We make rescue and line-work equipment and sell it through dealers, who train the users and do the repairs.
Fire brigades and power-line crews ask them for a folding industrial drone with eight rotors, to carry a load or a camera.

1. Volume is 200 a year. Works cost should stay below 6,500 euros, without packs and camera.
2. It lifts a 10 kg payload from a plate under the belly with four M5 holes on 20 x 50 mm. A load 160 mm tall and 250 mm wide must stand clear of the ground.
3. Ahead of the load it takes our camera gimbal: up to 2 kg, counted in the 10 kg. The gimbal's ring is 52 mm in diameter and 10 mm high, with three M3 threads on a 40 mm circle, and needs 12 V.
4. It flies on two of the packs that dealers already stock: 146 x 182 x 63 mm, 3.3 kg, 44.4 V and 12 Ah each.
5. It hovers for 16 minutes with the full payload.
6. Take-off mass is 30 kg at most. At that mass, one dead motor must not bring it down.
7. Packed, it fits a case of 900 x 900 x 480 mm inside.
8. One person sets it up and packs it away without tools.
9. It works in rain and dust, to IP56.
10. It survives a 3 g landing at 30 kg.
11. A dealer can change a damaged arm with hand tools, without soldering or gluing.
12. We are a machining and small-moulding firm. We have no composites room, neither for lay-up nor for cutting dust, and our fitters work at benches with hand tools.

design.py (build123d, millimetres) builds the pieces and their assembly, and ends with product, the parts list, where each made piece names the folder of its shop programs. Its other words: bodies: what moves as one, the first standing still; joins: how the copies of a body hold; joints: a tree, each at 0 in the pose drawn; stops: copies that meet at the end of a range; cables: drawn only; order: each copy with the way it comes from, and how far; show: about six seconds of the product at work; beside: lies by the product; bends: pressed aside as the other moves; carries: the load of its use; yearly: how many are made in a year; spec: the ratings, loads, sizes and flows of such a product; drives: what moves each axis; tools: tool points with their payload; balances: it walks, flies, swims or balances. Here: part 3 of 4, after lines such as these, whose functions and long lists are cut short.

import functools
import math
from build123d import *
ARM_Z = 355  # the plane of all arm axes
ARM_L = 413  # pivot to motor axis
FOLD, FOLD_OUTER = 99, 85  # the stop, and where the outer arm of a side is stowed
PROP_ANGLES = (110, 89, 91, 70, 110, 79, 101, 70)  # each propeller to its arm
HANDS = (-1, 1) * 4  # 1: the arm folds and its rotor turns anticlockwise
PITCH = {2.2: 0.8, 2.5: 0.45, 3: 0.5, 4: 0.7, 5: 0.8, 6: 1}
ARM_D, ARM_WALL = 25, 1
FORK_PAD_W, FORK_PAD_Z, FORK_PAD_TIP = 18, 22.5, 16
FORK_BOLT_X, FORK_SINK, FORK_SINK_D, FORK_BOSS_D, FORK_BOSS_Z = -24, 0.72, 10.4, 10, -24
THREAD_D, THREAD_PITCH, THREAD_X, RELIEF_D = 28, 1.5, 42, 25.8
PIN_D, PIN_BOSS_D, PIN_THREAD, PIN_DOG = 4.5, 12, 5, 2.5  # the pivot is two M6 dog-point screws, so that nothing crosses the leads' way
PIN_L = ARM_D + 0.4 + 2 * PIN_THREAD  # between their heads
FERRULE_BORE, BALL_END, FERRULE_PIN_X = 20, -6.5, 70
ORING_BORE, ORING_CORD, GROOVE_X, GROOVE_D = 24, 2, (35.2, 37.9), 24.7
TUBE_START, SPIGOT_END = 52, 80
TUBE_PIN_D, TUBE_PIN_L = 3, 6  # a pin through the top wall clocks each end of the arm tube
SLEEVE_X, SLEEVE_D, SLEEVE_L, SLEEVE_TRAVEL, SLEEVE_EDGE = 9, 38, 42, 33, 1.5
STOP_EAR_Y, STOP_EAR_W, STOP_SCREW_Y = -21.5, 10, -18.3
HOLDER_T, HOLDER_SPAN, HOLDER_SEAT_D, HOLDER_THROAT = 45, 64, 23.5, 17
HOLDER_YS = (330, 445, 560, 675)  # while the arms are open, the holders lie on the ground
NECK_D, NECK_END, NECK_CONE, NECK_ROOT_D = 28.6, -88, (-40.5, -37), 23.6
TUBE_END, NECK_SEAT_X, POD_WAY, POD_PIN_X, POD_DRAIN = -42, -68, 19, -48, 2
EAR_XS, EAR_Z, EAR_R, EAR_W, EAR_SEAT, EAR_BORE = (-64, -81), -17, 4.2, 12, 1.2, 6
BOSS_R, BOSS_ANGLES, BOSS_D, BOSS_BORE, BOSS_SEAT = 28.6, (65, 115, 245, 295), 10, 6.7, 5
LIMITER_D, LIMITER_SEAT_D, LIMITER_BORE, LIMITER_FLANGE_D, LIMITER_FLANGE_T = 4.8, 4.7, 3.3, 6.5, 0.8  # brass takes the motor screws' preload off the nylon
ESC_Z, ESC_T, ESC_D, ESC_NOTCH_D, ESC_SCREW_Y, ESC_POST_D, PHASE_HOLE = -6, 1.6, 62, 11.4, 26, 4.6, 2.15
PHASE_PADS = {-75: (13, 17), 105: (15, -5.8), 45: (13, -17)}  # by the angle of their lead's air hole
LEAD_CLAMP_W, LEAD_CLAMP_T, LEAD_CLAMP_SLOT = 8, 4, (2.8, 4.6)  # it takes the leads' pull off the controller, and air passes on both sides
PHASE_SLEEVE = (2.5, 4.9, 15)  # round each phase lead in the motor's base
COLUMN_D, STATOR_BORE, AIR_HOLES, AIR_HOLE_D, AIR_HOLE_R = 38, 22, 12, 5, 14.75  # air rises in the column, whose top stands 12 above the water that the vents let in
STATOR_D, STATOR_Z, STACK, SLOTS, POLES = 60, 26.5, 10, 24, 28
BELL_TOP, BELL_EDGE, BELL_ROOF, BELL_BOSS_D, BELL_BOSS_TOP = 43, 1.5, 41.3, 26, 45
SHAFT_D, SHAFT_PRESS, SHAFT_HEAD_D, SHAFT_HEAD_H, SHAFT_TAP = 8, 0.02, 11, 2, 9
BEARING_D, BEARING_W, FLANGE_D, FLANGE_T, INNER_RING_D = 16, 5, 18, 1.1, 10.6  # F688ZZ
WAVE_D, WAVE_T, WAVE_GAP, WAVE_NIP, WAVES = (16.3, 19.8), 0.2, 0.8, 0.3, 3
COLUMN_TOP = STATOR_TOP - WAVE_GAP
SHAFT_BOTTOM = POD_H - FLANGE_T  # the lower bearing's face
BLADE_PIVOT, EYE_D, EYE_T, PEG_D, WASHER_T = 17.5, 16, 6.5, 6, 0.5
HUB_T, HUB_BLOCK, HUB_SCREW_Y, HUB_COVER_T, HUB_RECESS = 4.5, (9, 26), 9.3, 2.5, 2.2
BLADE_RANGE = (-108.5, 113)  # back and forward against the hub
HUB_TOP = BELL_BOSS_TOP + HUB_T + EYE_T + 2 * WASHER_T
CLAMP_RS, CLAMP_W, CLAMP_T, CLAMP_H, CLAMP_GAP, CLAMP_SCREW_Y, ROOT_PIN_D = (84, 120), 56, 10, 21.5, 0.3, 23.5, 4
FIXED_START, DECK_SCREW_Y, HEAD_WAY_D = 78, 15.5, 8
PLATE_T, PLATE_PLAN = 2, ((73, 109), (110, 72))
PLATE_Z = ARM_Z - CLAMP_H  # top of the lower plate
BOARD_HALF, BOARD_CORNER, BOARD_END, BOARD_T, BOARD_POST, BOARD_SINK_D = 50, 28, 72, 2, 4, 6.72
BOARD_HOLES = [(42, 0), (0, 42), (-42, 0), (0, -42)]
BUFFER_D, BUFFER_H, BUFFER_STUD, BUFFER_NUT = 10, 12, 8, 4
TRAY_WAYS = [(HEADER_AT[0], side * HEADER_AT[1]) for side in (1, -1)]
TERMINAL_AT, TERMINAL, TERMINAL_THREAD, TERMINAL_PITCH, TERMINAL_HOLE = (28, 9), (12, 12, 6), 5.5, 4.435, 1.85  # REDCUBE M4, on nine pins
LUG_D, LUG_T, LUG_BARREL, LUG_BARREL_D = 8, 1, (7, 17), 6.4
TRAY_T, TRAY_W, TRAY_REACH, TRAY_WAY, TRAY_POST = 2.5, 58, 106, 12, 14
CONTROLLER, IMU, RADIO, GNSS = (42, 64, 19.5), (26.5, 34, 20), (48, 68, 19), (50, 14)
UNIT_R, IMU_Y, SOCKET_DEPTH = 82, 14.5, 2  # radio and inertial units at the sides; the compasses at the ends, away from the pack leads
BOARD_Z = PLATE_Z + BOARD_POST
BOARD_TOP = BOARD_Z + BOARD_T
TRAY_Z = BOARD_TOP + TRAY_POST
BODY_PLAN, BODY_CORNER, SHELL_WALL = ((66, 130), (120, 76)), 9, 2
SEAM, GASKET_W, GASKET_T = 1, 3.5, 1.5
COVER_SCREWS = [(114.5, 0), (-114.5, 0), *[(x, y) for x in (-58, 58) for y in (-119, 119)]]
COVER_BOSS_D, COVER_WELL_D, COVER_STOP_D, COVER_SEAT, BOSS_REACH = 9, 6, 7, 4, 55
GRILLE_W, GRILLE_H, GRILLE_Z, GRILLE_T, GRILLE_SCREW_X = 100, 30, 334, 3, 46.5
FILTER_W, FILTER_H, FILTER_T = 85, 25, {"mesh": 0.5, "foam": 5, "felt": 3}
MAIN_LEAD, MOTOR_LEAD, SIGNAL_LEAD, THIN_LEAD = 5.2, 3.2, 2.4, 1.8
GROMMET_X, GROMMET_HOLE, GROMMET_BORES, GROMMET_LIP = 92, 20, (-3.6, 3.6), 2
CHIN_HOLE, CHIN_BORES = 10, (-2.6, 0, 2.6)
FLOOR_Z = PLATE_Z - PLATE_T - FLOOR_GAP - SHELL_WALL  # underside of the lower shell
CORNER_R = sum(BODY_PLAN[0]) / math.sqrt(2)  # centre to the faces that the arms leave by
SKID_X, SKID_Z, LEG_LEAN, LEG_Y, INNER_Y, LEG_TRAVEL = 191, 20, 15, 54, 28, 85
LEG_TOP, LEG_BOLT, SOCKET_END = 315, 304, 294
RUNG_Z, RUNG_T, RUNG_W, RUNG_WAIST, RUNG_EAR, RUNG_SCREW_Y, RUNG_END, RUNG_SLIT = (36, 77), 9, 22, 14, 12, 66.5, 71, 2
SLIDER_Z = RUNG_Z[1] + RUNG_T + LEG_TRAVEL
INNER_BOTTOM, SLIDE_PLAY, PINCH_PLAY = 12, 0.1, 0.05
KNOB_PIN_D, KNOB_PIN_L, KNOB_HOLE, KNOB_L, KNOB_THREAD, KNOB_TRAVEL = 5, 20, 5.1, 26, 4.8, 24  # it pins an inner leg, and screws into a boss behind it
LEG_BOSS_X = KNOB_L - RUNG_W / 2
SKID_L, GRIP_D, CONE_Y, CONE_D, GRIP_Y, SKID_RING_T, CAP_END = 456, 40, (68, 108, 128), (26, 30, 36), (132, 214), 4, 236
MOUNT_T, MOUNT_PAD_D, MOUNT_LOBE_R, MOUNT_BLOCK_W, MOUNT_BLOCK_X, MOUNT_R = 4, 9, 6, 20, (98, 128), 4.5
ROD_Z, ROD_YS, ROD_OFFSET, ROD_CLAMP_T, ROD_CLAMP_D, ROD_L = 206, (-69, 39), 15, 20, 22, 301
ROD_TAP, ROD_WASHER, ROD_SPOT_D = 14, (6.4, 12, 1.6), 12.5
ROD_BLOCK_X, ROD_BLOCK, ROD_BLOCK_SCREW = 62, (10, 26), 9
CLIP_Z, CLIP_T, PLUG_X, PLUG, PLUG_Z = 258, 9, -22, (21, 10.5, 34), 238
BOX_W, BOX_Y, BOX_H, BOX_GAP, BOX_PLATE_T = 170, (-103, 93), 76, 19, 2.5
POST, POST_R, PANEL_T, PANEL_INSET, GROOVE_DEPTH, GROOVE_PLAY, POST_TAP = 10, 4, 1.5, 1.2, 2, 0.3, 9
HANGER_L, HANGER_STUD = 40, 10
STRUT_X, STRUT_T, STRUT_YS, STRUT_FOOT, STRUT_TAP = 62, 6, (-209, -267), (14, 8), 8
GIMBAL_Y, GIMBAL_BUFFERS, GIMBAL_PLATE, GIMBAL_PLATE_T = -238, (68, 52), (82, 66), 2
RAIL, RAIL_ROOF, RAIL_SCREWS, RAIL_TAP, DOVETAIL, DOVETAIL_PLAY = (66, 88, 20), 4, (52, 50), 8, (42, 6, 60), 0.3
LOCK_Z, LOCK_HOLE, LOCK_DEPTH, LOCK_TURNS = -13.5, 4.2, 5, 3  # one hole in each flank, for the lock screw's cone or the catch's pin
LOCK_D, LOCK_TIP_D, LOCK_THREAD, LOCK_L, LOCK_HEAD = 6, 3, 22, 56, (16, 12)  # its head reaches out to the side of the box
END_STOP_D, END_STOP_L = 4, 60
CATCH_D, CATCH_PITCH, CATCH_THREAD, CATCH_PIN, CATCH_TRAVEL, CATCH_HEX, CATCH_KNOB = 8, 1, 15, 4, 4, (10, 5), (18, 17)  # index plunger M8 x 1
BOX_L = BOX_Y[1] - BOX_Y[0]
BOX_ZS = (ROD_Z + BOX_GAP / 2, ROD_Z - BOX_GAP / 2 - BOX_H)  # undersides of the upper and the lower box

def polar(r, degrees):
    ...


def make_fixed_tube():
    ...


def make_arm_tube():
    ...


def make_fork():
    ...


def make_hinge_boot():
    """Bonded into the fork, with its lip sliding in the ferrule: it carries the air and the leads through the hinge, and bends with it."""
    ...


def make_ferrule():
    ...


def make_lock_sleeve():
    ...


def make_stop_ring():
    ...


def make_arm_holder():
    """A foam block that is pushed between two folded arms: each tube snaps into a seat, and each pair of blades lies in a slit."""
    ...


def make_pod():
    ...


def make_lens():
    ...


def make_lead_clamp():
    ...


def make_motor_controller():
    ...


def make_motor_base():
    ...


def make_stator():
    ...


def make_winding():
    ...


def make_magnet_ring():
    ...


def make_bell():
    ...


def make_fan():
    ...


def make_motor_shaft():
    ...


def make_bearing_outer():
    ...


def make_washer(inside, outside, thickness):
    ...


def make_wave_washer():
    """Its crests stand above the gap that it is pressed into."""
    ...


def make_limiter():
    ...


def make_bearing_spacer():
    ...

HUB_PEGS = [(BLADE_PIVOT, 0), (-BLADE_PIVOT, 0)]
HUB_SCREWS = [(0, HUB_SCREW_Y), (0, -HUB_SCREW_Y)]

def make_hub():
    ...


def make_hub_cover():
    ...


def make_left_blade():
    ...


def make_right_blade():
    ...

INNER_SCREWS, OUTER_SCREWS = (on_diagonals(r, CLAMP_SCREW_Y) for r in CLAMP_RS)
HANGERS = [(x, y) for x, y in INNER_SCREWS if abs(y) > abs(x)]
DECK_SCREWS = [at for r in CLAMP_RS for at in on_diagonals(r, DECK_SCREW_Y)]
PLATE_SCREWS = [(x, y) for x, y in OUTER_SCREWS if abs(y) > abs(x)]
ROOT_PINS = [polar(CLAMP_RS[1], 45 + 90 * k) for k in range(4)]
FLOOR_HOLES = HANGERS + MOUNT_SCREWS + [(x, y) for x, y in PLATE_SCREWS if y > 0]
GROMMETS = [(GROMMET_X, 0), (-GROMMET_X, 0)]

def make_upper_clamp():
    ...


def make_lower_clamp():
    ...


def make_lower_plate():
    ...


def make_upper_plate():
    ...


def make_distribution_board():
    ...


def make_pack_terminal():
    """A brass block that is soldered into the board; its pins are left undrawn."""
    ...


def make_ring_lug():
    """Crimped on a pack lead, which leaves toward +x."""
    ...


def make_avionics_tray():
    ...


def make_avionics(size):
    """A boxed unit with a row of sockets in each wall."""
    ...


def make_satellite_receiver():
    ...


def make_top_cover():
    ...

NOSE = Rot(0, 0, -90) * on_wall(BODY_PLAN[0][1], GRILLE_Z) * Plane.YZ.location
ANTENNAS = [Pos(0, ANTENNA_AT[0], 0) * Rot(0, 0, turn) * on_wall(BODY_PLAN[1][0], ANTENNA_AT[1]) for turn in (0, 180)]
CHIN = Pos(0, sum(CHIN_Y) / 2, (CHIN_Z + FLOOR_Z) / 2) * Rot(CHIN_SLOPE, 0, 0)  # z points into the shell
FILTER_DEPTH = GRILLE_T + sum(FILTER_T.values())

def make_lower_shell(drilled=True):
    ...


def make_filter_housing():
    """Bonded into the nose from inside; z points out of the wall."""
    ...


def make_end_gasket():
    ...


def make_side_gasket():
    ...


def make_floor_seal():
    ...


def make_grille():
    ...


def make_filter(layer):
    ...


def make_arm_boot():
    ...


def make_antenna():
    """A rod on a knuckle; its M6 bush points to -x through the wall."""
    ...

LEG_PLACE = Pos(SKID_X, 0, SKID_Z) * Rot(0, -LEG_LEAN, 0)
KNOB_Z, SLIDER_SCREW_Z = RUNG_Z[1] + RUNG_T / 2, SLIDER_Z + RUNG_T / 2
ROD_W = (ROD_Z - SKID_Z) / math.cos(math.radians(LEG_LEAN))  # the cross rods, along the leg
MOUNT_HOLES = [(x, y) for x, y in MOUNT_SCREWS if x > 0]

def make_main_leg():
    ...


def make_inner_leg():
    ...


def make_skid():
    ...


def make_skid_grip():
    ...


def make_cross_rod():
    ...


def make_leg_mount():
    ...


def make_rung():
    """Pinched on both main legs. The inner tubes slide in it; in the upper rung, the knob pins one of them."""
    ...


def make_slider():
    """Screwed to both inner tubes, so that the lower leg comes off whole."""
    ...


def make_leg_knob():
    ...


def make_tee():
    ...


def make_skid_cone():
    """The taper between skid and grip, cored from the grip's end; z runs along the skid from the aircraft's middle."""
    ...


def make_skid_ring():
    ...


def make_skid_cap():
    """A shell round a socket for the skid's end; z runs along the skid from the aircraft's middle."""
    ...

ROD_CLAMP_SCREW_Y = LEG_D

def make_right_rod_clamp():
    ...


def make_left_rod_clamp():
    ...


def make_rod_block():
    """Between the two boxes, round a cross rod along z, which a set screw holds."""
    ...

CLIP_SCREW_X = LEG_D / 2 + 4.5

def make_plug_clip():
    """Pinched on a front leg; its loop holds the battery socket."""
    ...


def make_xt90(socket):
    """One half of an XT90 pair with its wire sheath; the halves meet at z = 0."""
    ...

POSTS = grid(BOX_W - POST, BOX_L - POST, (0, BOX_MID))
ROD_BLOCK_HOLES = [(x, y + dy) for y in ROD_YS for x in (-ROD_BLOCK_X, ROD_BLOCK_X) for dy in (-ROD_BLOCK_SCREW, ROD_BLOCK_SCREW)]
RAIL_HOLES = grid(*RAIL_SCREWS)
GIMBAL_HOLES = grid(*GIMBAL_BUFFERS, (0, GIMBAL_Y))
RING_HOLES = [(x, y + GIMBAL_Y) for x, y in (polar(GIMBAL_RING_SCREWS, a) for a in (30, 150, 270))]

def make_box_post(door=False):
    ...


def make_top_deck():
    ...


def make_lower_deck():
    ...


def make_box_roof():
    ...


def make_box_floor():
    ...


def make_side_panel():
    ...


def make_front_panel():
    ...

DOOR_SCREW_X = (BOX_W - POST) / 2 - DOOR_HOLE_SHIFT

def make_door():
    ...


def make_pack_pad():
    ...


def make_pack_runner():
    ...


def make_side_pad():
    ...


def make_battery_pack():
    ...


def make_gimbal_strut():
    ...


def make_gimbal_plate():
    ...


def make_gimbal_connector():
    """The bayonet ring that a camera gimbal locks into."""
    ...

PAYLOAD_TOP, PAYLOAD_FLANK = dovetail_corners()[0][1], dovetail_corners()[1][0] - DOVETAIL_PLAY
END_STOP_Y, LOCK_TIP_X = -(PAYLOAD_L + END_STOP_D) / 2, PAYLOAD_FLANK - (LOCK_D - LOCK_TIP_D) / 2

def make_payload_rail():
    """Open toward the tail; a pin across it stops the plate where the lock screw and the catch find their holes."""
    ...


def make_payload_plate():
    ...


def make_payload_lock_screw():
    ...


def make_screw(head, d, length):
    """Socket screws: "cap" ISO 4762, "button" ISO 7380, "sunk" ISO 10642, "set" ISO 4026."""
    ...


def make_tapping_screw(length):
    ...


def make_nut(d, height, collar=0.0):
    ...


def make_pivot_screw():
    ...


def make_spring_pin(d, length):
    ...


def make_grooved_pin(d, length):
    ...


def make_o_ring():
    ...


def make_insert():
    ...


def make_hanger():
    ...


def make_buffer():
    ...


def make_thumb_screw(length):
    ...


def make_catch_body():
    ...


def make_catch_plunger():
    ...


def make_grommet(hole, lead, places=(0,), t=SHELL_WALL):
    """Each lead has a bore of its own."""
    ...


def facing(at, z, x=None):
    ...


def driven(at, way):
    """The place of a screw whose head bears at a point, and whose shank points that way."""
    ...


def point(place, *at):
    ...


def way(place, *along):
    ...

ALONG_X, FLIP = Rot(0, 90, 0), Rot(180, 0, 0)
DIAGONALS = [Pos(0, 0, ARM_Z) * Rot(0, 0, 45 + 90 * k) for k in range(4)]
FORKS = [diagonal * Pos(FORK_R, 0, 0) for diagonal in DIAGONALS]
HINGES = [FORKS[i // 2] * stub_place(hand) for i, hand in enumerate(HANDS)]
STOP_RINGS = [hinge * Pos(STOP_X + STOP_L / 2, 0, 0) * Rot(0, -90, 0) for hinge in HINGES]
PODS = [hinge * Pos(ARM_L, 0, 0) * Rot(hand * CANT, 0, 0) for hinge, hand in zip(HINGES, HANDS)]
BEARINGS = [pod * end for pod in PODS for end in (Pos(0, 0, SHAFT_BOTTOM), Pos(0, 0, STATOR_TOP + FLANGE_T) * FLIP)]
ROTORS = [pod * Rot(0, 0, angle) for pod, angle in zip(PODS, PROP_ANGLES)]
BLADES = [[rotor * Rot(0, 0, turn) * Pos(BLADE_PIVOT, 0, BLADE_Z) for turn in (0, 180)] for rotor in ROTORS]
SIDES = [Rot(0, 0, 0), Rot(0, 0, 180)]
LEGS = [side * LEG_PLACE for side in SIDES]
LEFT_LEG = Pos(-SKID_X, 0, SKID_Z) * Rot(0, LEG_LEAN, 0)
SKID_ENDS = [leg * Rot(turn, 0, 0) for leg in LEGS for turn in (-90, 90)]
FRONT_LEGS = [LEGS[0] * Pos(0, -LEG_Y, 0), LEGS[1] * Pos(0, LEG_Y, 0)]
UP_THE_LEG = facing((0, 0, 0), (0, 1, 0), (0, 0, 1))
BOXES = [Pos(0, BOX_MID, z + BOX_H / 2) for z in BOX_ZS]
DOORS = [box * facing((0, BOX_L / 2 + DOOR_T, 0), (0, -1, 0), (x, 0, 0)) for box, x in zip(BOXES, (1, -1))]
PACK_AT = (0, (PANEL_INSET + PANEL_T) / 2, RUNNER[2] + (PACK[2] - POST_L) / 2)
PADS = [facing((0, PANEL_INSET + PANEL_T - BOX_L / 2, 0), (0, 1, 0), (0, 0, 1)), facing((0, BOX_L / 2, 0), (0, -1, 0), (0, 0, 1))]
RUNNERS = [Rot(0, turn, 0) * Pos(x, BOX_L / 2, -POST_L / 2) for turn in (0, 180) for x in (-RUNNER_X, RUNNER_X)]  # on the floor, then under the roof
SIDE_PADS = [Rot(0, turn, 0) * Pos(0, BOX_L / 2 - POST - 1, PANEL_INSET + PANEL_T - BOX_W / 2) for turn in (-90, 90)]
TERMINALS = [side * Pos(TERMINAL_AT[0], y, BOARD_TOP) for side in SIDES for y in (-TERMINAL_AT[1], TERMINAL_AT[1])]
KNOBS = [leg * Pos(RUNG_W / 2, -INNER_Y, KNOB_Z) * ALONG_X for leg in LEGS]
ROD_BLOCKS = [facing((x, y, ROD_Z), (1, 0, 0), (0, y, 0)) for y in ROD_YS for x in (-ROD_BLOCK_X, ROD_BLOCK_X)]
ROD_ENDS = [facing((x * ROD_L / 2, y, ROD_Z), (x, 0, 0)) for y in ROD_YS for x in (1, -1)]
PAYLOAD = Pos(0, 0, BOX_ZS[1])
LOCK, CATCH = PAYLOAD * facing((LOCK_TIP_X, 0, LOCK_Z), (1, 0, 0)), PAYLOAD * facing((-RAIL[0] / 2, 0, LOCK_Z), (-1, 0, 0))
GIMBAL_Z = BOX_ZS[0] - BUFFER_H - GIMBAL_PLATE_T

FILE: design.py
UPWARD, DOWNWARD = (0, 0, 1), (0, 0, -1)

if __name__ == "__main__":
    lower_plate, upper_plate = make_lower_plate(), make_upper_plate()
    lower_clamp, upper_clamp, fixed_tube, fork, boot = make_lower_clamp(), make_upper_clamp(), make_fixed_tube(), make_fork(), make_arm_boot()
    ferrule, sleeve, stop_ring, arm_tube, pod, lens = make_ferrule(), make_lock_sleeve(), make_stop_ring(), make_arm_tube(), make_pod(), make_lens()
    controller, base, stator, winding, magnets = make_motor_controller(), make_motor_base(), make_stator(), make_winding(), make_magnet_ring()
    bell, fan, shaft, spacer, hub, hub_cover = make_bell(), make_fan(), make_motor_shaft(), make_bearing_spacer(), make_hub(), make_hub_cover()
    left_blade, right_blade, outer_ring, inner_ring = make_left_blade(), make_right_blade(), make_bearing_outer(), make_washer(SHAFT_D, INNER_RING_D, BEARING_W)
    mount, main_leg, inner_leg, skid, rod = make_leg_mount(), make_main_leg(), make_inner_leg(), make_skid(), make_cross_rod()
    rung, slider, knob, tee, cone, skid_ring, grip, cap = make_rung(), make_slider(), make_leg_knob(), make_tee(), make_skid_cone(), make_skid_ring(), make_skid_grip(), make_skid_cap()
    right_clamp, left_clamp, rod_block, clip = make_right_rod_clamp(), make_left_rod_clamp(), make_rod_block(), make_plug_clip()
    post, door_post, side_panel, front_panel, door, pad = make_box_post(), make_box_post(door=True), make_side_panel(), make_front_panel(), make_door(), make_pack_pad()
    end_gasket, side_gasket, strut, pack, antenna, buffer = make_end_gasket(), make_side_gasket(), make_gimbal_strut(), make_battery_pack(), make_antenna(), make_buffer()
    button = {size: make_screw("button", *size) for size in ((3, 6), (3, 8), (3, 10), (3, 20), (3, 25), (4, 6), (4, 8), (4, 10), (4, 30), (6, 12))}
    socket = {size: make_screw("cap", *size) for size in ((3, 8), (3, 10), (3, 12), (3, 14), (3, 25), (4, 16))}
    fork_bolt, tapping, long_tapping, pivot_screw, door_screw = make_screw("sunk", 4, 45), make_tapping_screw(6.5), make_tapping_screw(9.5), make_pivot_screw(), make_thumb_screw(10)
    nut_m3, nut_m4, antenna_nut, insert, board_post = make_nut(3, 2.4, 1.6), make_nut(4, 3.2, 1.8), make_nut(6, 3), make_insert(), make_nut(3, BOARD_POST)
    root_pin, tube_pin, o_ring, hanger, grommet = make_spring_pin(ROOT_PIN_D, 45), make_grooved_pin(TUBE_PIN_D, TUBE_PIN_L), make_o_ring(), make_hanger(), make_grommet(GROMMET_HOLE, MAIN_LEAD, GROMMET_BORES)
    retainer, blade_washer = make_washer(4.3, 12, 1), make_washer(PEG_D + 0.2, EYE_D - 1, WASHER_T)
    imu, receiver, xt90_socket, xt90_plug, side_pad = make_avionics(IMU), make_satellite_receiver(), make_xt90(True), make_xt90(False), make_side_pad()
    hinge_boot, floor_seal, runner, board_screw = make_hinge_boot(), make_floor_seal(), make_pack_runner(), make_screw("sunk", 3, 14)

    wave_washer, limiter, holder, terminal, lug = make_wave_washer(), make_limiter(), make_arm_holder(), make_pack_terminal(), make_ring_lug()
    tray_post, rod_washer, set_screw = make_nut(3, TRAY_POST), make_washer(*ROD_WASHER), make_screw("set", 4, 8)
    lead_clamp, phase_sleeve, tray_grommet = make_lead_clamp(), make_washer(*PHASE_SLEEVE), make_grommet(TRAY_WAY, TRAY_WAY - 3, t=TRAY_T)
    corner = ((BOX_W - POST) / 2, (BOX_L - POST) / 2, 0)
    assembly = Compound(children=[
        Pos(0, 0, PLATE_Z - PLATE_T) * lower_plate,  # Lower plate-1
        Pos(0, 0, ARM_Z + CLAMP_H) * upper_plate,  # Upper plate-1
        *[d * facing((r, 0, 0), (1, 0, 0), (0, -1, 0)) * lower_clamp for d in DIAGONALS for r in CLAMP_RS],  # Lower clamp
        *[d * facing((r, 0, 0), (1, 0, 0), (0, 1, 0)) * upper_clamp for d in DIAGONALS for r in CLAMP_RS],  # Upper clamp
        *[Pos(x, y, ARM_Z + CLAMP_H) * button[4, 30] for x, y in INNER_SCREWS + OUTER_SCREWS],  # Clamp screw
        *[Pos(x, y, ARM_Z + CLAMP_H + PLATE_T) * button[3, 8] for x, y in DECK_SCREWS],  # Upper plate screw
        *[driven((x, y, PLATE_Z - PLATE_T), UPWARD) * button[4, 10] for x, y in PLATE_SCREWS],  # Plate screw
        *[Pos(x, y, ARM_Z) * root_pin for x, y in ROOT_PINS],  # Root pin
        *[d * Pos(FIXED_START, 0, 0) * fixed_tube for d in DIAGONALS],  # Fixed tube
        *[d * Pos(CORNER_R, 0, 0) * ALONG_X * boot for d in DIAGONALS],  # Arm boot
        *[place * fork for place in FORKS],  # Fork
        *[place * Pos(FORK_BOLT_X, 0, FORK_PAD_Z - FORK_SINK) * fork_bolt for place in FORKS],  # Fork bolt
        *[driven((x, y, PLATE_Z - PLATE_T), UPWARD) * board_screw for x, y in BOARD_HOLES],  # Board screw
        *[Pos(x, y, PLATE_Z) * board_post for x, y in BOARD_HOLES],  # Board standoff
        Pos(0, 0, BOARD_Z) * make_distribution_board(),  # Distribution board-1
        *[place * terminal for place in TERMINALS],  # Pack terminal
        *[place * Pos(0, 0, TERMINAL[2]) * lug for place in TERMINALS],  # Ring lug
        *[place * Pos(0, 0, TERMINAL[2] + LUG_T) * button[4, 6] for place in TERMINALS],  # Terminal screw
        *[Pos(x, y, BOARD_TOP) * tray_post for x, y in BOARD_HOLES],  # Tray standoff
        Pos(0, 0, TRAY_Z) * make_avionics_tray(),  # Avionics tray-1
        *[Pos(x, y, TRAY_Z) * tray_grommet for x, y in TRAY_WAYS],  # Tray grommet
        *[Pos(x, y, TRAY_Z + TRAY_T) * button[3, 8] for x, y in BOARD_HOLES],  # Tray screw
        Pos(0, 0, TRAY_Z + TRAY_T) * make_avionics(CONTROLLER),  # Flight controller-1
        *[Pos(-UNIT_R, y, TRAY_Z + TRAY_T) * Rot(0, 0, 90) * imu for y in (IMU_Y, -IMU_Y)],  # Inertial unit
        *[Pos(0, y, TRAY_Z + TRAY_T) * receiver for y in (UNIT_R, -UNIT_R)],  # Satellite receiver
        Pos(UNIT_R, 0, TRAY_Z + TRAY_T) * make_avionics(RADIO),  # Radio-1
        Pos(0, 0, 0) * make_lower_shell(),  # Lower shell-1
        Pos(0, 0, 0) * make_top_cover(),  # Top cover-1
        *[Pos(0, 0, ARM_Z - SEAM / 2) * side * end_gasket for side in SIDES],  # End gasket
        *[Pos(0, 0, ARM_Z - SEAM / 2) * side * side_gasket for side in SIDES],  # Side gasket
        *[Pos(x, y, ARM_Z) * FLIP * insert for x, y in COVER_SCREWS],  # Cover insert
        *[driven((x, y, ARM_Z - COVER_SEAT), UPWARD) * socket[3, 8] for x, y in COVER_SCREWS],  # Cover screw
        NOSE * make_filter_housing(),  # Filter housing-1
        NOSE * Pos(0, 0, -GRILLE_T) * make_grille(),  # Grille-1
        *[NOSE * Pos(x, 0, -GRILLE_T / 2) * tapping for x in (-GRILLE_SCREW_X, GRILLE_SCREW_X)],  # Grille screw
        NOSE * Pos(0, 0, -GRILLE_T - FILTER_T["mesh"]) * make_filter("mesh"),  # Filter mesh-1
        NOSE * Pos(0, 0, FILTER_T["felt"] - FILTER_DEPTH) * make_filter("foam"),  # Filter foam-1
        NOSE * Pos(0, 0, -FILTER_DEPTH) * make_filter("felt"),  # Filter felt-1
        *[Pos(x, y, FLOOR_Z + SHELL_WALL) * floor_seal for x, y in FLOOR_HOLES],  # Floor seal
        *[Pos(x, y, FLOOR_Z) * Rot(0, 0, 90) * grommet for x, y in GROMMETS],  # Grommet
        CHIN * make_grommet(CHIN_HOLE, THIN_LEAD, CHIN_BORES),  # Chin grommet-1
        *[place * antenna for place in ANTENNAS],  # Antenna
        *[place * facing((-SHELL_WALL, 0, 0), (-1, 0, 0), (0, 1, 0)) * antenna_nut for place in ANTENNAS],  # Antenna nut
        *[place * Rot(turn, 0, 0) * Pos(0, 0, PIN_L / 2) * pivot_screw for place in HINGES for turn in (0, 180)],  # Pivot screw
        *[place * Rot(90 - 90 * hand, 0, 0) * ferrule for place, hand in zip(HINGES, HANDS)],  # Ferrule
        *[place * hinge_boot for place in HINGES],  # Hinge boot
        *[place * Pos(sum(GROOVE_X) / 2, 0, 0) * ALONG_X * o_ring for place in HINGES],  # Sleeve O-ring
        *[place * Pos(SLEEVE_X, 0, 0) * ALONG_X * sleeve for place in HINGES],  # Lock sleeve
        *[place * stop_ring for place in STOP_RINGS],  # Stop ring
        *[place * driven((STOP_EAR_W / 2, STOP_SCREW_Y, 0), (-1, 0, 0)) * long_tapping for place in STOP_RINGS],  # Stop ring screw
        *[place * Pos(TUBE_START - ARM_L, 0, 0) * arm_tube for place in PODS],  # Arm tube
        *[place * Pos(FERRULE_PIN_X - ARM_L, 0, (ARM_D - TUBE_PIN_L) / 2) * tube_pin for place in PODS],  # Ferrule pin
        *[place * facing((TUBE_END - LEAD_CLAMP_T, 0, 0), (1, 0, 0), (0, 1, 0)) * lead_clamp for place in PODS],  # Lead clamp
        *[place * pod for place in PODS],  # Pod
        *[place * lens for place in PODS],  # Lens
        *[place * Pos(POD_PIN_X, 0, (NECK_D - TUBE_PIN_L) / 2) * tube_pin for place in PODS],  # Pod pin
        *[place * driven((x, EAR_W / 2 - EAR_SEAT, EAR_Z), (0, -1, 0)) * socket[3, 14] for place in PODS for x in EAR_XS],  # Pod screw
        *[place * facing((x, EAR_SEAT - EAR_W / 2, EAR_Z), (0, -1, 0), (1, 0, 0)) * nut_m3 for place in PODS for x in EAR_XS],  # Pod nut
        *[place * Pos(0, 0, ESC_Z) * controller for place in PODS],  # Motor controller
        *[place * Pos(0, y, ESC_Z + ESC_T) * tapping for place in PODS for y in (-ESC_SCREW_Y, ESC_SCREW_Y)],  # Controller screw
        *[place * base for place in PODS],  # Motor base
        *[place * Pos(*polar(AIR_HOLE_R, a), STATOR_Z - PHASE_SLEEVE[2]) * phase_sleeve for place in PODS for a in PHASE_PADS],  # Phase sleeve
        *[place * Pos(*polar(BOSS_R, a), BOSS_SEAT) * limiter for place in PODS for a in BOSS_ANGLES],  # Compression limiter
        *[place * driven((*polar(BOSS_R, a), BOSS_SEAT - LIMITER_FLANGE_T), UPWARD) * socket[3, 10] for place in PODS for a in BOSS_ANGLES],  # Motor screw
        *[place * Pos(0, 0, COLUMN_TOP - WAVE_NIP / 2) * wave_washer for place in PODS],  # Wave washer
        *[place * outer_ring for place in BEARINGS],  # Bearing outer ring
        *[place * inner_ring for place in BEARINGS],  # Bearing inner ring
        *[place * Pos(0, 0, SHAFT_BOTTOM + BEARING_W) * spacer for place in PODS],  # Bearing spacer
        *[place * Pos(0, 0, STATOR_Z) * stator for place in PODS],  # Stator
        *[place * Pos(0, 0, STATOR_Z) * winding for place in PODS],  # Winding
        *[place * Pos(0, 0, STATOR_Z) * magnets for place in ROTORS],  # Magnet ring
        *[place * bell for place in ROTORS],  # Bell
        *[place * fan for place in ROTORS],  # Fan
        *[place * shaft for place in ROTORS],  # Motor shaft
        *[place * Pos(0, 0, SHAFT_BOTTOM - 1) * retainer for place in ROTORS],  # Shaft washer
        *[place * driven((0, 0, SHAFT_BOTTOM - 1), UPWARD) * button[4, 8] for place in ROTORS],  # Shaft screw
        *[place * Pos(0, 0, BELL_BOSS_TOP) * hub for place in ROTORS],  # Hub
        *[place * Pos(0, 0, HUB_TOP) * hub_cover for place in ROTORS],  # Hub cover
        *[place * Pos(x, y, HUB_TOP + HUB_COVER_T) * button[3, 20] for place in ROTORS for x, y in HUB_SCREWS],  # Hub screw
        *[place * Pos(x, y, HUB_TOP + HUB_COVER_T) * button[3, 10] for place in ROTORS for x, y in HUB_PEGS],  # Blade screw
        *[place * Pos(0, 0, z) * blade_washer for pair in BLADES for place in pair for z in (-EYE_T / 2 - WASHER_T, EYE_T / 2)],  # Blade washer
        *[place * right_blade for pair in BLADES[0::2] for place in pair],  # Clockwise blade
        *[place * left_blade for pair in BLADES[1::2] for place in pair],  # Anticlockwise blade
        *[Pos(0, y, HOLDER_T / 2) * holder for y in HOLDER_YS],  # Arm holder
        *[side * mount for side in SIDES],  # Leg mount
        *[side * driven((x, y, FLOOR_Z - MOUNT_T), UPWARD) * socket[4, 16] for side in SIDES for x, y in MOUNT_HOLES],  # Mount screw
        *[leg * Pos(0, y, RUNG_Z[0]) * UP_THE_LEG * main_leg for leg in LEGS for y in (-LEG_Y, LEG_Y)],  # Main leg
        *[leg * driven((0, y * (LEG_Y + MOUNT_BLOCK_W / 2), LEG_BOLT), (0, -y, 0)) * socket[3, 25] for leg in LEGS for y in (-1, 1)],  # Leg bolt
        *[leg * driven((0, y * (LEG_Y - MOUNT_BLOCK_W / 2), LEG_BOLT), (0, y, 0)) * nut_m3 for leg in LEGS for y in (-1, 1)],  # Leg nut
        *[leg * Pos(0, 0, z + RUNG_T / 2) * rung for leg in LEGS for z in RUNG_Z],  # Rung
        *[leg * driven((RUNG_EAR / 2, y, z + RUNG_T / 2), (-1, 0, 0)) * socket[3, 12] for leg in LEGS for z in RUNG_Z for y in (-RUNG_SCREW_Y, RUNG_SCREW_Y)],  # Rung screw
        *[place * knob for place in KNOBS],  # Leg knob
        *[leg * Pos(0, 0, SLIDER_Z) * slider for leg in LEGS],  # Slider
        *[leg * driven((RUNG_W / 2, y, SLIDER_SCREW_Z), (-1, 0, 0)) * button[3, 25] for leg in LEGS for y in (-INNER_Y, INNER_Y)],  # Slider screw
        *[leg * Pos(0, y, INNER_BOTTOM) * Rot(0, -90, 0) * inner_leg for leg in LEGS for y in (-INNER_Y, INNER_Y)],  # Inner leg
        *[leg * Pos(0, y, 0) * tee for leg in LEGS for y in (-INNER_Y, INNER_Y)],  # Tee
        *[leg * Pos(0, -SKID_L / 2, 0) * Rot(0, 0, 90) * skid for leg in LEGS],  # Skid
        *[end * cone for end in SKID_ENDS],  # Skid cone
        *[end * Pos(0, 0, y) * skid_ring for end in SKID_ENDS for y in (CONE_Y[2], GRIP_Y[1])],  # Skid ring
        *[end * Pos(0, 0, GRIP_Y[0]) * Rot(0, -90, 0) * grip for end in SKID_ENDS],  # Skid grip
        *[end * cap for end in SKID_ENDS],  # Skid cap
        *[LEG_PLACE * Pos(0, y, ROD_W) * right_clamp for y in (-LEG_Y, LEG_Y)],  # Right rod clamp
        *[LEFT_LEG * Pos(0, y, ROD_W) * left_clamp for y in (-LEG_Y, LEG_Y)],  # Left rod clamp
        *[leg * driven((x * RUNG_EAR / 2, y + ROD_CLAMP_SCREW_Y, ROD_W), (-x, 0, 0)) * socket[3, 12] for leg, x in ((LEG_PLACE, 1), (LEFT_LEG, -1)) for y in (-LEG_Y, LEG_Y)],  # Rod clamp screw
        *[Pos(-ROD_L / 2, y, ROD_Z) * rod for y in ROD_YS],  # Cross rod
        *[place * rod_washer for place in ROD_ENDS],  # Rod washer
        *[place * Pos(0, 0, ROD_WASHER[2]) * button[6, 12] for place in ROD_ENDS],  # Rod screw
        *[place * rod_block for place in ROD_BLOCKS],  # Rod block
        *[place * driven((ROD_BLOCK[1] / 2, 0, 0), (-1, 0, 0)) * set_screw for place in ROD_BLOCKS],  # Rod set screw
        *[driven((x, y, ROD_Z + z * (BOX_GAP / 2 + BOX_PLATE_T)), (0, 0, -z)) * button[3, 8] for z in (1, -1) for x, y in ROD_BLOCK_HOLES],  # Rod block screw
        *[leg * Pos(0, 0, CLIP_Z) * clip for leg in FRONT_LEGS],  # Plug clip
        *[leg * driven((CLIP_SCREW_X, -STOP_EAR_W / 2, CLIP_Z), (0, 1, 0)) * long_tapping for leg in FRONT_LEGS],  # Plug clip screw
        *[leg * Pos(PLUG_X, 0, PLUG_Z) * xt90_socket for leg in FRONT_LEGS],  # Battery socket
        *[leg * Pos(PLUG_X, 0, PLUG_Z) * xt90_plug for leg in FRONT_LEGS],  # Battery plug
        *[Pos(x, y, PLATE_Z - PLATE_T) * FLIP * hanger for x, y in HANGERS],  # Box hanger
        *[driven((x, y, BOX_ZS[0] + BOX_H - BOX_PLATE_T), UPWARD) * button[4, 8] for x, y in HANGERS],  # Hanger screw
        Pos(0, 0, BOX_ZS[0] + BOX_H - BOX_PLATE_T) * make_top_deck(),  # Top deck-1
        Pos(0, 0, BOX_ZS[0]) * make_lower_deck(),  # Lower deck-1
        Pos(0, 0, BOX_ZS[1] + BOX_H - BOX_PLATE_T) * make_box_roof(),  # Box roof-1
        Pos(0, 0, BOX_ZS[1]) * make_box_floor(),  # Box floor-1
        *[box * turn * Pos(corner) * post for box in BOXES for turn in (FLIP, SIDES[1])],  # Box post
        *[box * turn * Pos(corner) * door_post for box in BOXES for turn in (SIDES[0], Rot(0, 180, 0))],  # Door post
        *[driven((x, y, z + BOX_H * (1 + end) / 2), (0, 0, -end)) * button[3, 8] for z in BOX_ZS for end in (1, -1) for x, y in POSTS],  # Post screw
        *[box * side * facing((BOX_W / 2 - PANEL_INSET - PANEL_T, 0, 0), (1, 0, 0), (0, 1, 0)) * side_panel for box in BOXES for side in SIDES],  # Side panel
        *[box * facing((0, PANEL_INSET + PANEL_T - BOX_L / 2, 0), (0, -1, 0), (1, 0, 0)) * front_panel for box in BOXES],  # Front panel
        *[place * door for place in DOORS],  # Door
        *[place * driven((x, 0, 0), UPWARD) * door_screw for place in DOORS for x in (-DOOR_SCREW_X, DOOR_SCREW_X)],  # Door screw
        *[box * place * pad for box in BOXES for place in PADS],  # Pack pad
        *[box * place * runner for box in BOXES for place in RUNNERS],  # Pack runner
        *[box * place * side_pad for box in BOXES for place in SIDE_PADS],  # Side pad
        *[box * Pos(PACK_AT) * pack for box in BOXES],  # Battery pack
        *[facing((x - STRUT_T / 2, 0, BOX_ZS[0] + BOX_PLATE_T), (1, 0, 0), (0, 1, 0)) * strut for x in (-STRUT_X, STRUT_X)],  # Gimbal strut
        *[driven((x, y, BOX_ZS[0] + BOX_H * (1 + end) / 2), (0, 0, -end)) * button[3, 8] for y, end in zip(STRUT_YS, (1, -1)) for x in (-STRUT_X, STRUT_X)],  # Strut screw
        *[Pos(x, y, BOX_ZS[0]) * FLIP * buffer for x, y in GIMBAL_HOLES],  # Gimbal buffer
        *[Pos(x, y, BOX_ZS[0] + BOX_PLATE_T) * nut_m3 for x, y in GIMBAL_HOLES],  # Buffer nut
        Pos(0, 0, GIMBAL_Z) * make_gimbal_plate(),  # Gimbal plate-1
        *[driven((x, y, GIMBAL_Z), UPWARD) * button[3, 6] for x, y in GIMBAL_HOLES],  # Gimbal screw
        *[Pos(x, y, GIMBAL_Z + GIMBAL_PLATE_T) * button[3, 6] for x, y in RING_HOLES],  # Connector screw
        Pos(0, GIMBAL_Y, GIMBAL_Z) * make_gimbal_connector(),  # Gimbal connector-1
        PAYLOAD * make_payload_rail(),  # Payload rail-1
        *[Pos(x, y, BOX_ZS[1] + BOX_PLATE_T) * button[4, 8] for x, y in RAIL_HOLES],  # Rail screw
        PAYLOAD * Pos(0, END_STOP_Y, LOCK_Z) * ALONG_X * make_spring_pin(END_STOP_D, END_STOP_L),  # Payload stop pin-1
        PAYLOAD * make_payload_plate(),  # Payload plate-1
        LOCK * make_payload_lock_screw(),  # Payload lock screw-1
        CATCH * make_catch_body(),  # Catch body-1
        CATCH * make_catch_plunger(),  # Catch plunger-1
    ])


# ======== The product

def copies(name, *numbers):
    return [f"{name}-{n}" for n in numbers]


def run(name, count, group=1):
    """The copies of one group, where each group has so many."""
    return copies(name, *range((group - 1) * count + 1, group * count + 1))


def blades(i):
    return run("Anticlockwise blade" if HANDS[i - 1] > 0 else "Clockwise blade", 2, (i + 1) // 2)


def made(material, finish, **more):
    return {"material": material, "finish": finish, **more}


def bought(name, finish, material, grams, *threads, **more):
    return {"bought": name, "finish": finish, "material": material, "grams": grams, **({"threads": list(threads)} if threads else {}), **more}


def thread(male, d, start, end, pitch=None):
    return {"male": male, "d": d, "pitch": pitch or PITCH[d], "from": list(start), "to": list(end)}


def put(what, come=UPWARD, travel=30):
    return {"put": [what] if isinstance(what, str) else list(what), "from": list(come), "travel": travel}


def group(name, first, *steps):
    return {"group": name, "steps": [{"put": [first]}, *steps]}


BLACK, CARBON, RED, GREY, NYLON = "#202022 anodised", "#28282b anodised", "#b3202f anodised", "#4a4c4f plastic", "#232325 plastic"
AL6061, AL6063, AL7075, GF30, LAMINATE = "aluminium 6061-T6", "aluminium 6063-T6", "aluminium 7075-T6", "PA6-GF30", "phenolic laminate"
MOTOR = "frameless outrunner motor kit 6010, 24 slots, 28 poles, 130 KV, 50 V 770 W"
BEARING = "flanged ball bearing F688ZZ 8 x 16 x 5"
XT90 = "XT90-S anti-spark connector pair, 90 A"
PLUNGER = "index plunger M8x1, pin 4, travel 4, no rest position"
MADE = {
    "Lower plate": made(AL7075, CARBON), "Upper plate": made(AL7075, CARBON), "Lower clamp": made(AL6061, BLACK), "Upper clamp": made(AL6061, BLACK),
    "Fixed tube": made(AL7075, CARBON), "Arm boot": made("rubber EPDM", "black rubber"),
    "Fork": made("aluminium A356", "#202022 paint"), "Hinge boot": made("rubber EPDM", "black rubber"), "Arm holder": made("foam", "#2c2c2e foam"),
    "Distribution board": made("FR4", "green"), "Avionics tray": made(AL7075, CARBON), "Lower shell": made("PC-ABS", GREY), "Top cover": made("PC-ABS", GREY),
    "End gasket": made("foam", "black foam"), "Side gasket": made("foam", "black foam"), "Floor seal": made("foam", "black foam"), "Grille": made("PA12", NYLON), "Filter housing": made("PA12", NYLON),
    "Filter mesh": made("fabric", "black fabric"), "Filter foam": made("foam", "black foam"), "Filter felt": made("felt", "grey felt"),
    "Ferrule": made(AL7075, BLACK, threads=[thread(True, THREAD_D, (TUBE_START, 0, 0), (THREAD_X, 0, 0), THREAD_PITCH)]),
    "Lock sleeve": made(AL6061, BLACK, threads=[thread(False, THREAD_D, (0, 0, THREAD_X - SLEEVE_X), (0, 0, SLEEVE_L), THREAD_PITCH)]),
    "Stop ring": made(GF30, NYLON), "Arm tube": made(AL7075, CARBON), "Pod": made(GF30, NYLON), "Lens": made("PC", "white plastic"), "Motor controller": made("FR4", "green"),
    "Motor base": made(AL6061, RED), "Bell": made(AL6061, BLACK), "Fan": made(GF30, NYLON), "Motor shaft": made("stainless steel 303", "stainless steel"),
    "Bearing spacer": made(AL6061, "aluminium"),
    "Hub": made(AL7075, BLACK), "Hub cover": made(AL7075, BLACK), "Clockwise blade": made(GF30, "#333336 plastic"), "Anticlockwise blade": made(GF30, "#333336 plastic"),
    "Leg mount": made(AL6061, BLACK), "Main leg": made(AL7075, CARBON), "Rung": made(AL6061, BLACK, threads=[thread(False, 4, (KNOB_THREAD - LEG_BOSS_X, -INNER_Y, 0), (-LEG_BOSS_X, -INNER_Y, 0))]),
    "Leg knob": made(AL7075, RED, threads=[thread(True, 4, (0, 0, KNOB_THREAD - KNOB_L), (0, 0, -KNOB_L))]), "Slider": made(AL6061, BLACK), "Inner leg": made(AL7075, CARBON),
    "Tee": made(GF30, NYLON), "Skid": made(AL7075, CARBON), "Skid cone": made(GF30, NYLON), "Skid ring": made(AL6061, RED), "Skid grip": made("foam", "#2c2c2e foam"),
    "Skid cap": made(GF30, NYLON), "Right rod clamp": made(AL6061, BLACK), "Left rod clamp": made(AL6061, BLACK), "Cross rod": made(AL7075, CARBON),
    "Rod block": made(AL6061, BLACK), "Plug clip": made("PA12", NYLON), "Top deck": made(AL7075, CARBON), "Lower deck": made(AL7075, CARBON),
    "Box roof": made(AL7075, CARBON), "Box floor": made(AL7075, CARBON), "Box post": made(AL6063, BLACK), "Door post": made(AL6063, BLACK),
    "Side panel": made(LAMINATE, "#3a3a3d plastic"), "Front panel": made(LAMINATE, "#3a3a3d plastic"), "Door": made(LAMINATE, "#3a3a3d plastic"), "Pack pad": made("foam", "black foam"),
    "Side pad": made("foam", "black foam"), "Pack runner": made(LAMINATE, NYLON),
    "Gimbal strut": made(AL6061, BLACK), "Gimbal plate": made(AL7075, CARBON), "Payload plate": made(AL6063, BLACK),
    "Payload rail": made(AL6063, BLACK, threads=[thread(False, LOCK_D, (RAIL[0] / 2, 0, LOCK_Z), (PAYLOAD_FLANK + DOVETAIL_PLAY, 0, LOCK_Z))]),
    "Payload lock screw": made("stainless steel 303", "stainless steel", threads=[thread(True, LOCK_D, (0, 0, LOCK_THREAD), (0, 0, (LOCK_D - LOCK_TIP_D) / 2))]),
    "Lead clamp": made("rubber EPDM", "black rubber")}

STANDARD = {  # a screw that goes into metal and has no lock nut is thread-locked
    "Clamp screw": "ISO7380 M4x30", "Upper plate screw": "ISO7380 M3x8", "Plate screw": "ISO7380 M4x10", "Fork bolt": "ISO10642 M4x45", "Board screw": "ISO10642 M3x14", "Tray screw": "ISO7380 M3x8",
    "Cover insert": "INSERT M3x5", "Cover screw": "ISO4762 M3x8", "Grille screw": "TAPPING 2.2x6.5", "Antenna nut": "ISO4035 M6x0.75", "Terminal screw": "ISO7380 M4x6",
    "Sleeve O-ring": "ORING 24x2", "Stop ring screw": "TAPPING 2.2x9.5", "Pod screw": "ISO4762 M3x14", "Pod nut": "ISO10511 M3", "Controller screw": "TAPPING 2.2x6.5",
    "Motor screw": "ISO4762 M3x10", "Shaft screw": "ISO7380 M4x8", "Hub screw": "ISO7380 M3x20", "Blade screw": "ISO7380 M3x10", "Mount screw": "ISO4762 M4x16",
    "Leg bolt": "ISO4762 M3x25", "Leg nut": "ISO10511 M3", "Rung screw": "ISO4762 M3x12", "Rod clamp screw": "ISO4762 M3x12", "Rod block screw": "ISO7380 M3x8",
    "Plug clip screw": "TAPPING 2.2x9.5", "Hanger screw": "ISO7380 M4x8", "Post screw": "ISO7380 M3x8", "Strut screw": "ISO7380 M3x8", "Buffer nut": "ISO10511 M3",
    "Gimbal screw": "ISO7380 M3x6", "Connector screw": "ISO7380 M3x6", "Rail screw": "ISO7380 M4x8", "Slider screw": "ISO7380 M3x25",
    "Rod screw": "ISO7380 M6x12", "Rod washer": "ISO7089 M6", "Rod set screw": "ISO4026 M4x8"}
TUBE_PIN = bought("grooved pin DIN 1473 3 x 6", "blackened steel", "stainless steel 303", 0.3)
UNITS = {
    "Root pin": bought("slotted spring pin ISO 8752 4 x 45", "stainless steel", "stainless spring steel", 2.7),
    "Pod pin": TUBE_PIN, "Ferrule pin": TUBE_PIN,
    "Payload stop pin": bought("slotted spring pin ISO 8752 4 x 60", "stainless steel", "stainless spring steel", 3.6),
    "Pivot screw": bought("pan head screw with dog point, M6 x 5, dog 4.5 x 2.5, hexagon socket, stainless", "blackened steel", "stainless steel 303", 2.8, thread(True, 6, (0, 0, 0), (0, 0, -PIN_THREAD))),
    "Board standoff": bought("hexagon spacer M3 x 4, tapped through, 5.5 across flats", "stainless steel", "stainless steel 303", 0.6, thread(False, 3, (0, 0, 0), (0, 0, BOARD_POST))),
    "Tray standoff": bought("hexagon spacer M3 x 14, tapped through, 5.5 across flats", "stainless steel", "stainless steel 303", 2.1, thread(False, 3, (0, 0, 0), (0, 0, TRAY_POST))),
    "Gimbal buffer": bought("rubber buffer mount 10 x 12 M3, stud 8 mm and tapped hole", "black rubber", "rubber between steel plates", 3,
                            thread(True, 3, (0, 0, 0), (0, 0, -BUFFER_STUD)), thread(False, 3, (0, 0, BUFFER_H), (0, 0, BUFFER_H - BUFFER_NUT - 1))),
    "Pack terminal": bought("screw terminal M4 for through-hole reflow, 12 x 12 x 6, 85 A", "tin", "tinned brass", 5, thread(False, 4, (0, 0, TERMINAL[2]), (0, 0, TERMINAL[2] - TERMINAL_THREAD))),
    "Ring lug": bought("crimp ring lug M4 for 6 mm2, with shrink sleeve", "tin", "tinned copper", 2),
    "Flight controller": bought("flight controller A3, 12 V 5 W", "#3c3e42 paint", "aluminium case", 66),
    "Inertial unit": bought("inertial measurement unit with damped sensors, CAN, 1 W", "#3c3e42 paint", "aluminium case", 40),
    "Satellite receiver": bought("GNSS receiver with compass, CAN, 1 W", "black plastic", "ABS case", 45),
    "Radio": bought("digital video and control link, air unit, 12 V 8 W", "#3c3e42 paint", "aluminium case", 70),
    "Antenna": bought("2.4 GHz rod antenna on a knuckle, sealed M6 bush", "black plastic", "ABS sheath", 16, thread(True, 6, (0, 0, 0), (-7, 0, 0), 0.75)),
    "Grommet": bought("split two-way sealing grommet for a 20 mm hole and 5 mm leads, 2 mm panel", "black rubber", "rubber EPDM", 2.4),
    "Chin grommet": bought("split three-way sealing grommet for a 10 mm hole and 1.8 mm leads, 2 mm panel", "black rubber", "rubber EPDM", 0.7),
    "Tray grommet": bought("open grommet for a 12 mm hole, bore 9, 2.5 mm panel", "black rubber", "rubber EPDM", 0.6),
    "Phase sleeve": bought("silicone insulating sleeve 2.5 x 1.2 wall, 15 long", "black rubber", "silicone", 0.25),
    "Wave washer": bought("wave spring washer for 16 mm bearings, 16.3 x 19.8 x 0.2, three waves, 20 N", "stainless steel", "stainless spring steel 301", 0.16, flexible=True),
    "Compression limiter": bought("knurled flanged compression limiter M3, 4.8 x 3, flange 6.5 x 0.8", "brass", "brass C360", 0.4),
    "Bearing outer ring": bought(BEARING, "steel", "stainless steel 440C", 3.2), "Bearing inner ring": bought(BEARING, "steel", "stainless steel 440C", 1.4),
    "Stator": bought(MOTOR, "steel", "laminated silicon steel", 92), "Winding": bought(MOTOR, "copper", "varnished copper wire", 46),
    "Magnet ring": bought(MOTOR, "#4a4c4f paint", "steel ring with neodymium magnets", 60),
    "Shaft washer": bought("large washer ISO 7093 M4, 4.3 x 12 x 1", "stainless steel", "stainless steel 304", 0.8),
    "Blade washer": bought("PTFE thrust washer 6.2 x 15 x 0.5", "black plastic", "PTFE", 0.15),
    "Battery socket": bought(XT90, "#f2c230 plastic", "PA6 with gilt brass contacts", 9), "Battery plug": bought(XT90, "#f2c230 plastic", "PA6 with gilt brass contacts", 8),
    "Box hanger": bought("male-female hexagon standoff M4 x 40 + 10, 7 across flats, aluminium", BLACK, AL6061, 4.5,
                         thread(True, 4, (0, 0, 0), (0, 0, -HANGER_STUD)), thread(False, 4, (0, 0, HANGER_L), (0, 0, HANGER_L - 10))),
    "Door screw": bought("knurled thumb screw M3 x 10, with collar, head 12 x 7.5", "blackened steel", "stainless steel 303", 3.7, thread(True, 3, (0, 0, 0), (0, 0, -10))),
    "Catch body": bought(PLUNGER, "zinc steel", "zinc steel", 6, thread(True, CATCH_D, (0, 0, -1), (0, 0, -CATCH_THREAD), CATCH_PITCH)),
    "Catch plunger": bought(PLUNGER, "black", "steel pin, blackened, with a pa6 knob", 6),
    "Battery pack": bought("lithium polymer battery pack 12S 44.4 V 12 Ah 533 Wh, 20 C, in a hard case with pull strap, protection board, fuse and thermistor", "#46484c plastic", "lithium polymer cells in a PC case", 3300),
    "Gimbal connector": bought("camera gimbal bayonet connector, 12 V", BLACK, "aluminium and plastic", 32, *[thread(False, 3, (x, y - GIMBAL_Y, 0), (x, y - GIMBAL_Y, -6)) for x, y in RING_HOLES])}

EIGHT, FOUR, TWO = range(1, 9), range(1, 5), (1, 2)
ON_ARM = {"Ferrule": 1, "Sleeve O-ring": 1, "Stop ring": 1, "Stop ring screw": 1, "Arm tube": 1, "Ferrule pin": 1, "Lead clamp": 1, "Pod": 1, "Lens": 1, "Pod pin": 1, "Pod screw": 2, "Pod nut": 2,
          "Motor controller": 1, "Controller screw": 2, "Motor base": 1, "Phase sleeve": 3, "Motor screw": 4, "Compression limiter": 4, "Wave washer": 1, "Bearing outer ring": 2, "Stator": 1, "Winding": 1}
ON_ROTOR = {"Bell": 1, "Magnet ring": 1, "Fan": 1, "Motor shaft": 1, "Bearing inner ring": 2, "Bearing spacer": 1, "Shaft washer": 1, "Shaft screw": 1,
            "Hub": 1, "Hub cover": 1, "Hub screw": 2, "Blade screw": 2, "Blade washer": 4}
ON_LEG = {"Slider": 1, "Slider screw": 2, "Inner leg": 2, "Tee": 2, "Skid": 1, "Skid cone": 2, "Skid ring": 4, "Skid grip": 2, "Skid cap": 2}
bodies, joints, stops, joins, order, cables = {"frame": ["Lower plate-1"]}, [], [], [], [], []
UNSCREWED, UNPINNED = SLEEVE_TRAVEL / THREAD_PITCH * 360, round(KNOB_TRAVEL / PITCH[4]) * 360


def stowed(i):
    """The rotor turned square to its arm, and both blades folded back along the arm."""
    return {f"rotor {i}": 90 - PROP_ANGLES[i - 1], f"blade {i}a": 90, f"blade {i}b": -90}


for i, hand, hinge, pod_place in zip(EIGHT, HANDS, HINGES, PODS):
    one = lambda name: f"{name}-{i}"
    up, out, across = way(pod_place, 0, 0, 1), way(hinge, 1, 0, 0), way(pod_place, 0, 1, 0)
    down, back = way(pod_place, 0, 0, -1), way(pod_place, 0, -1, 0)
    fork_name, washers = f"Fork-{(i + 1) // 2}", run("Blade washer", 4, i)
    outer_rings, inner_rings = run("Bearing outer ring", 2, i), run("Bearing inner ring", 2, i)
    bodies |= {f"arm {i}": [c for name, count in ON_ARM.items() for c in run(name, count, i)], f"sleeve {i}": [one("Lock sleeve")],
               f"rotor {i}": [c for name, count in ON_ROTOR.items() for c in run(name, count, i)], f"blade {i}a": blades(i)[:1], f"blade {i}b": blades(i)[1:]}
    joints += [
        {"name": f"fold {i}", "type": "hinge", "on": "frame", "moves": f"arm {i}", "at": point(hinge, 0, 0, 0), "axis": [0, 0, hand], "range": [0, FOLD],
         "after": {f"lock {i}": UNSCREWED, **stowed(i)},
         "holds_by": [one("Lock sleeve"), fork_name]},  # the sleeve holds the open arm; folded, the two arms of a side are tied by an Arm holder
        # The sleeve leaves its thread after six turns and slides the rest of its way
        {"name": f"lock {i}", "type": "screw", "on": f"arm {i}", "moves": f"sleeve {i}", "at": point(hinge, 0, 0, 0), "axis": out, "pitch": THREAD_PITCH, "range": [0, UNSCREWED], "comes_out": True},
        {"name": f"rotor {i}", "type": "hinge", "on": f"arm {i}", "moves": f"rotor {i}", "at": point(pod_place, 0, 0, STATOR_Z), "axis": up},
        *[{"name": f"blade {i}{ab}", "type": "hinge", "on": f"rotor {i}", "moves": f"blade {i}{ab}", "at": point(place, 0, 0, 0), "axis": up,
           "range": sorted(hand * end for end in BLADE_RANGE), "holds_by": [washer, blade]} for ab, place, washer, blade in zip("ab", BLADES[i - 1], washers[1::2], blades(i))]]
    stops += [{"joint": f"fold {i}", "at": end, "between": [one("Ferrule"), fork_name]} for end in (0, FOLD)]
    stops += [{"joint": f"blade {i}{ab}", "at": hand * end, "between": [blade, one("Hub")]} for ab, blade in zip("ab", blades(i)) for end in BLADE_RANGE]
    stops += [{"joint": f"lock {i}", "at": at, "between": [one("Lock sleeve"), name]} for at, name in ((0, fork_name), (UNSCREWED, one("Stop ring")))]
    joins += [[one(a), one(b), how] for a, b, how in (
        ("Ferrule", "Arm tube", "glue"), ("Ferrule pin", "Ferrule", "press"), ("Stop ring", "Arm tube", "clamp"), ("Pod", "Arm tube", "clamp"), ("Pod pin", "Pod", "press"), ("Lens", "Pod", "glue"),
        ("Lead clamp", "Arm tube", "glue"), ("Stator", "Motor base", "glue"), ("Magnet ring", "Bell", "glue"), ("Fan", "Magnet ring", "glue"), ("Motor shaft", "Bell", "press"))]
    joins += [[outer_rings[0], one("Motor base"), "press"], [one("Hinge boot"), fork_name, "glue"]] + [[c, one("Pod"), "press"] for c in run("Compression limiter", 4, i)]
    joins += [[c, one("Motor base"), "glue"] for c in run("Phase sleeve", 3, i)]
    joins += [[one("Shaft screw"), one("Motor shaft"), "glue"]] + [[c, one("Bell"), "glue"] for c in run("Hub screw", 2, i)]  # thread-locker, which lets go under a key
    order += [  # the stator is shimmed in its magnets until it is bonded on the base; the controller's leads are soldered on the bench, and go ahead of the pod through the arm
        group(f"rotor {i}", one("Bell"), put(one("Motor shaft"), up, 40), put(one("Magnet ring"), down, 40), put([one("Stator"), one("Winding")], down, 40), put(one("Fan"), down, 40)),
        group(f"motor {i}", one("Motor base"), put([outer_rings[0], inner_rings[0]], down), put(one("Bearing spacer"), up), put(one("Wave washer"), up), put([outer_rings[1], inner_rings[1]], up),
              put(f"@rotor {i}", up, 40), put(run("Phase sleeve", 3, i), down), put(one("Shaft washer"), down), put(one("Shaft screw"), down)),
        group(f"pod {i}", one("Pod"), put(run("Compression limiter", 4, i), down), put(one("Lens"), out), put(one("Motor controller"), up), put(run("Controller screw", 2, i), up), put(f"@motor {i}", up),
              put(run("Motor screw", 4, i), down), put(one("Hub"), up), put(washers[0::2], up), put(blades(i), up), put(washers[1::2], up), put(one("Hub cover"), up),
              put(run("Hub screw", 2, i) + run("Blade screw", 2, i), up)),
        group(f"arm {i}", one("Ferrule"), put(one("Sleeve O-ring"), out, 40), put(one("Lock sleeve"), out, 80), put(one("Arm tube"), out, 40), put(one("Ferrule pin"), up), put(one("Stop ring"), out, 300),
              put(one("Stop ring screw")), put(one("Lead clamp"), out), put(f"@pod {i}", out, 60), put(one("Pod pin"), up), put(run("Pod nut", 2, i), back), put(run("Pod screw", 2, i), across))]

for k, diagonal in zip(FOUR, DIAGONALS):
    joins += [[f"Fork-{k}", f"Fixed tube-{k}", "glue"], [f"Root pin-{k}", f"Lower clamp-{2 * k}", "press"]]
    order += [group(f"fixed arm {k}", f"Fixed tube-{k}", put(f"Fork-{k}", way(diagonal, 1, 0, 0), 50), put(f"Fork bolt-{k}", UPWARD, 50), put(f"Arm boot-{k}", way(diagonal, -1, 0, 0), 80),
                    *[put(f"Hinge boot-{i}", way(HINGES[i - 1], 1, 0, 0), 60) for i in (2 * k - 1, 2 * k)])]

AVIONICS = ["Flight controller-1", "Radio-1", *run("Inertial unit", 2), *run("Satellite receiver", 2)]
GASKETS = run("End gasket", 2) + run("Side gasket", 2) + run("Floor seal", len(FLOOR_HOLES))
AHEAD, BEHIND, NOSE_WAY = (0, -1, 0), (0, 1, 0), way(NOSE, 0, 0, 1)
joins += [[unit, "Avionics tray-1", "glue"] for unit in AVIONICS]  # on double-sided foam tape
joins += [[c, "Lower shell-1", "glue"] for c in [*GASKETS, "Filter housing-1"]]  # gaskets and seals are self-adhesive
joins += [[c, "Top cover-1", "press"] for c in run("Cover insert", 6)]  # knurled, and melted in with a hot tip
joins += [[c, "Lower shell-1", "snap"] for c in [*run("Grommet", 2), "Chin grommet-1"]] + [[c, "Avionics tray-1", "snap"] for c in run("Tray grommet", 2)]
joins += [[c, "Distribution board-1", "solder"] for c in run("Pack terminal", 4)] + [["Payload stop pin-1", "Payload rail-1", "press"]]
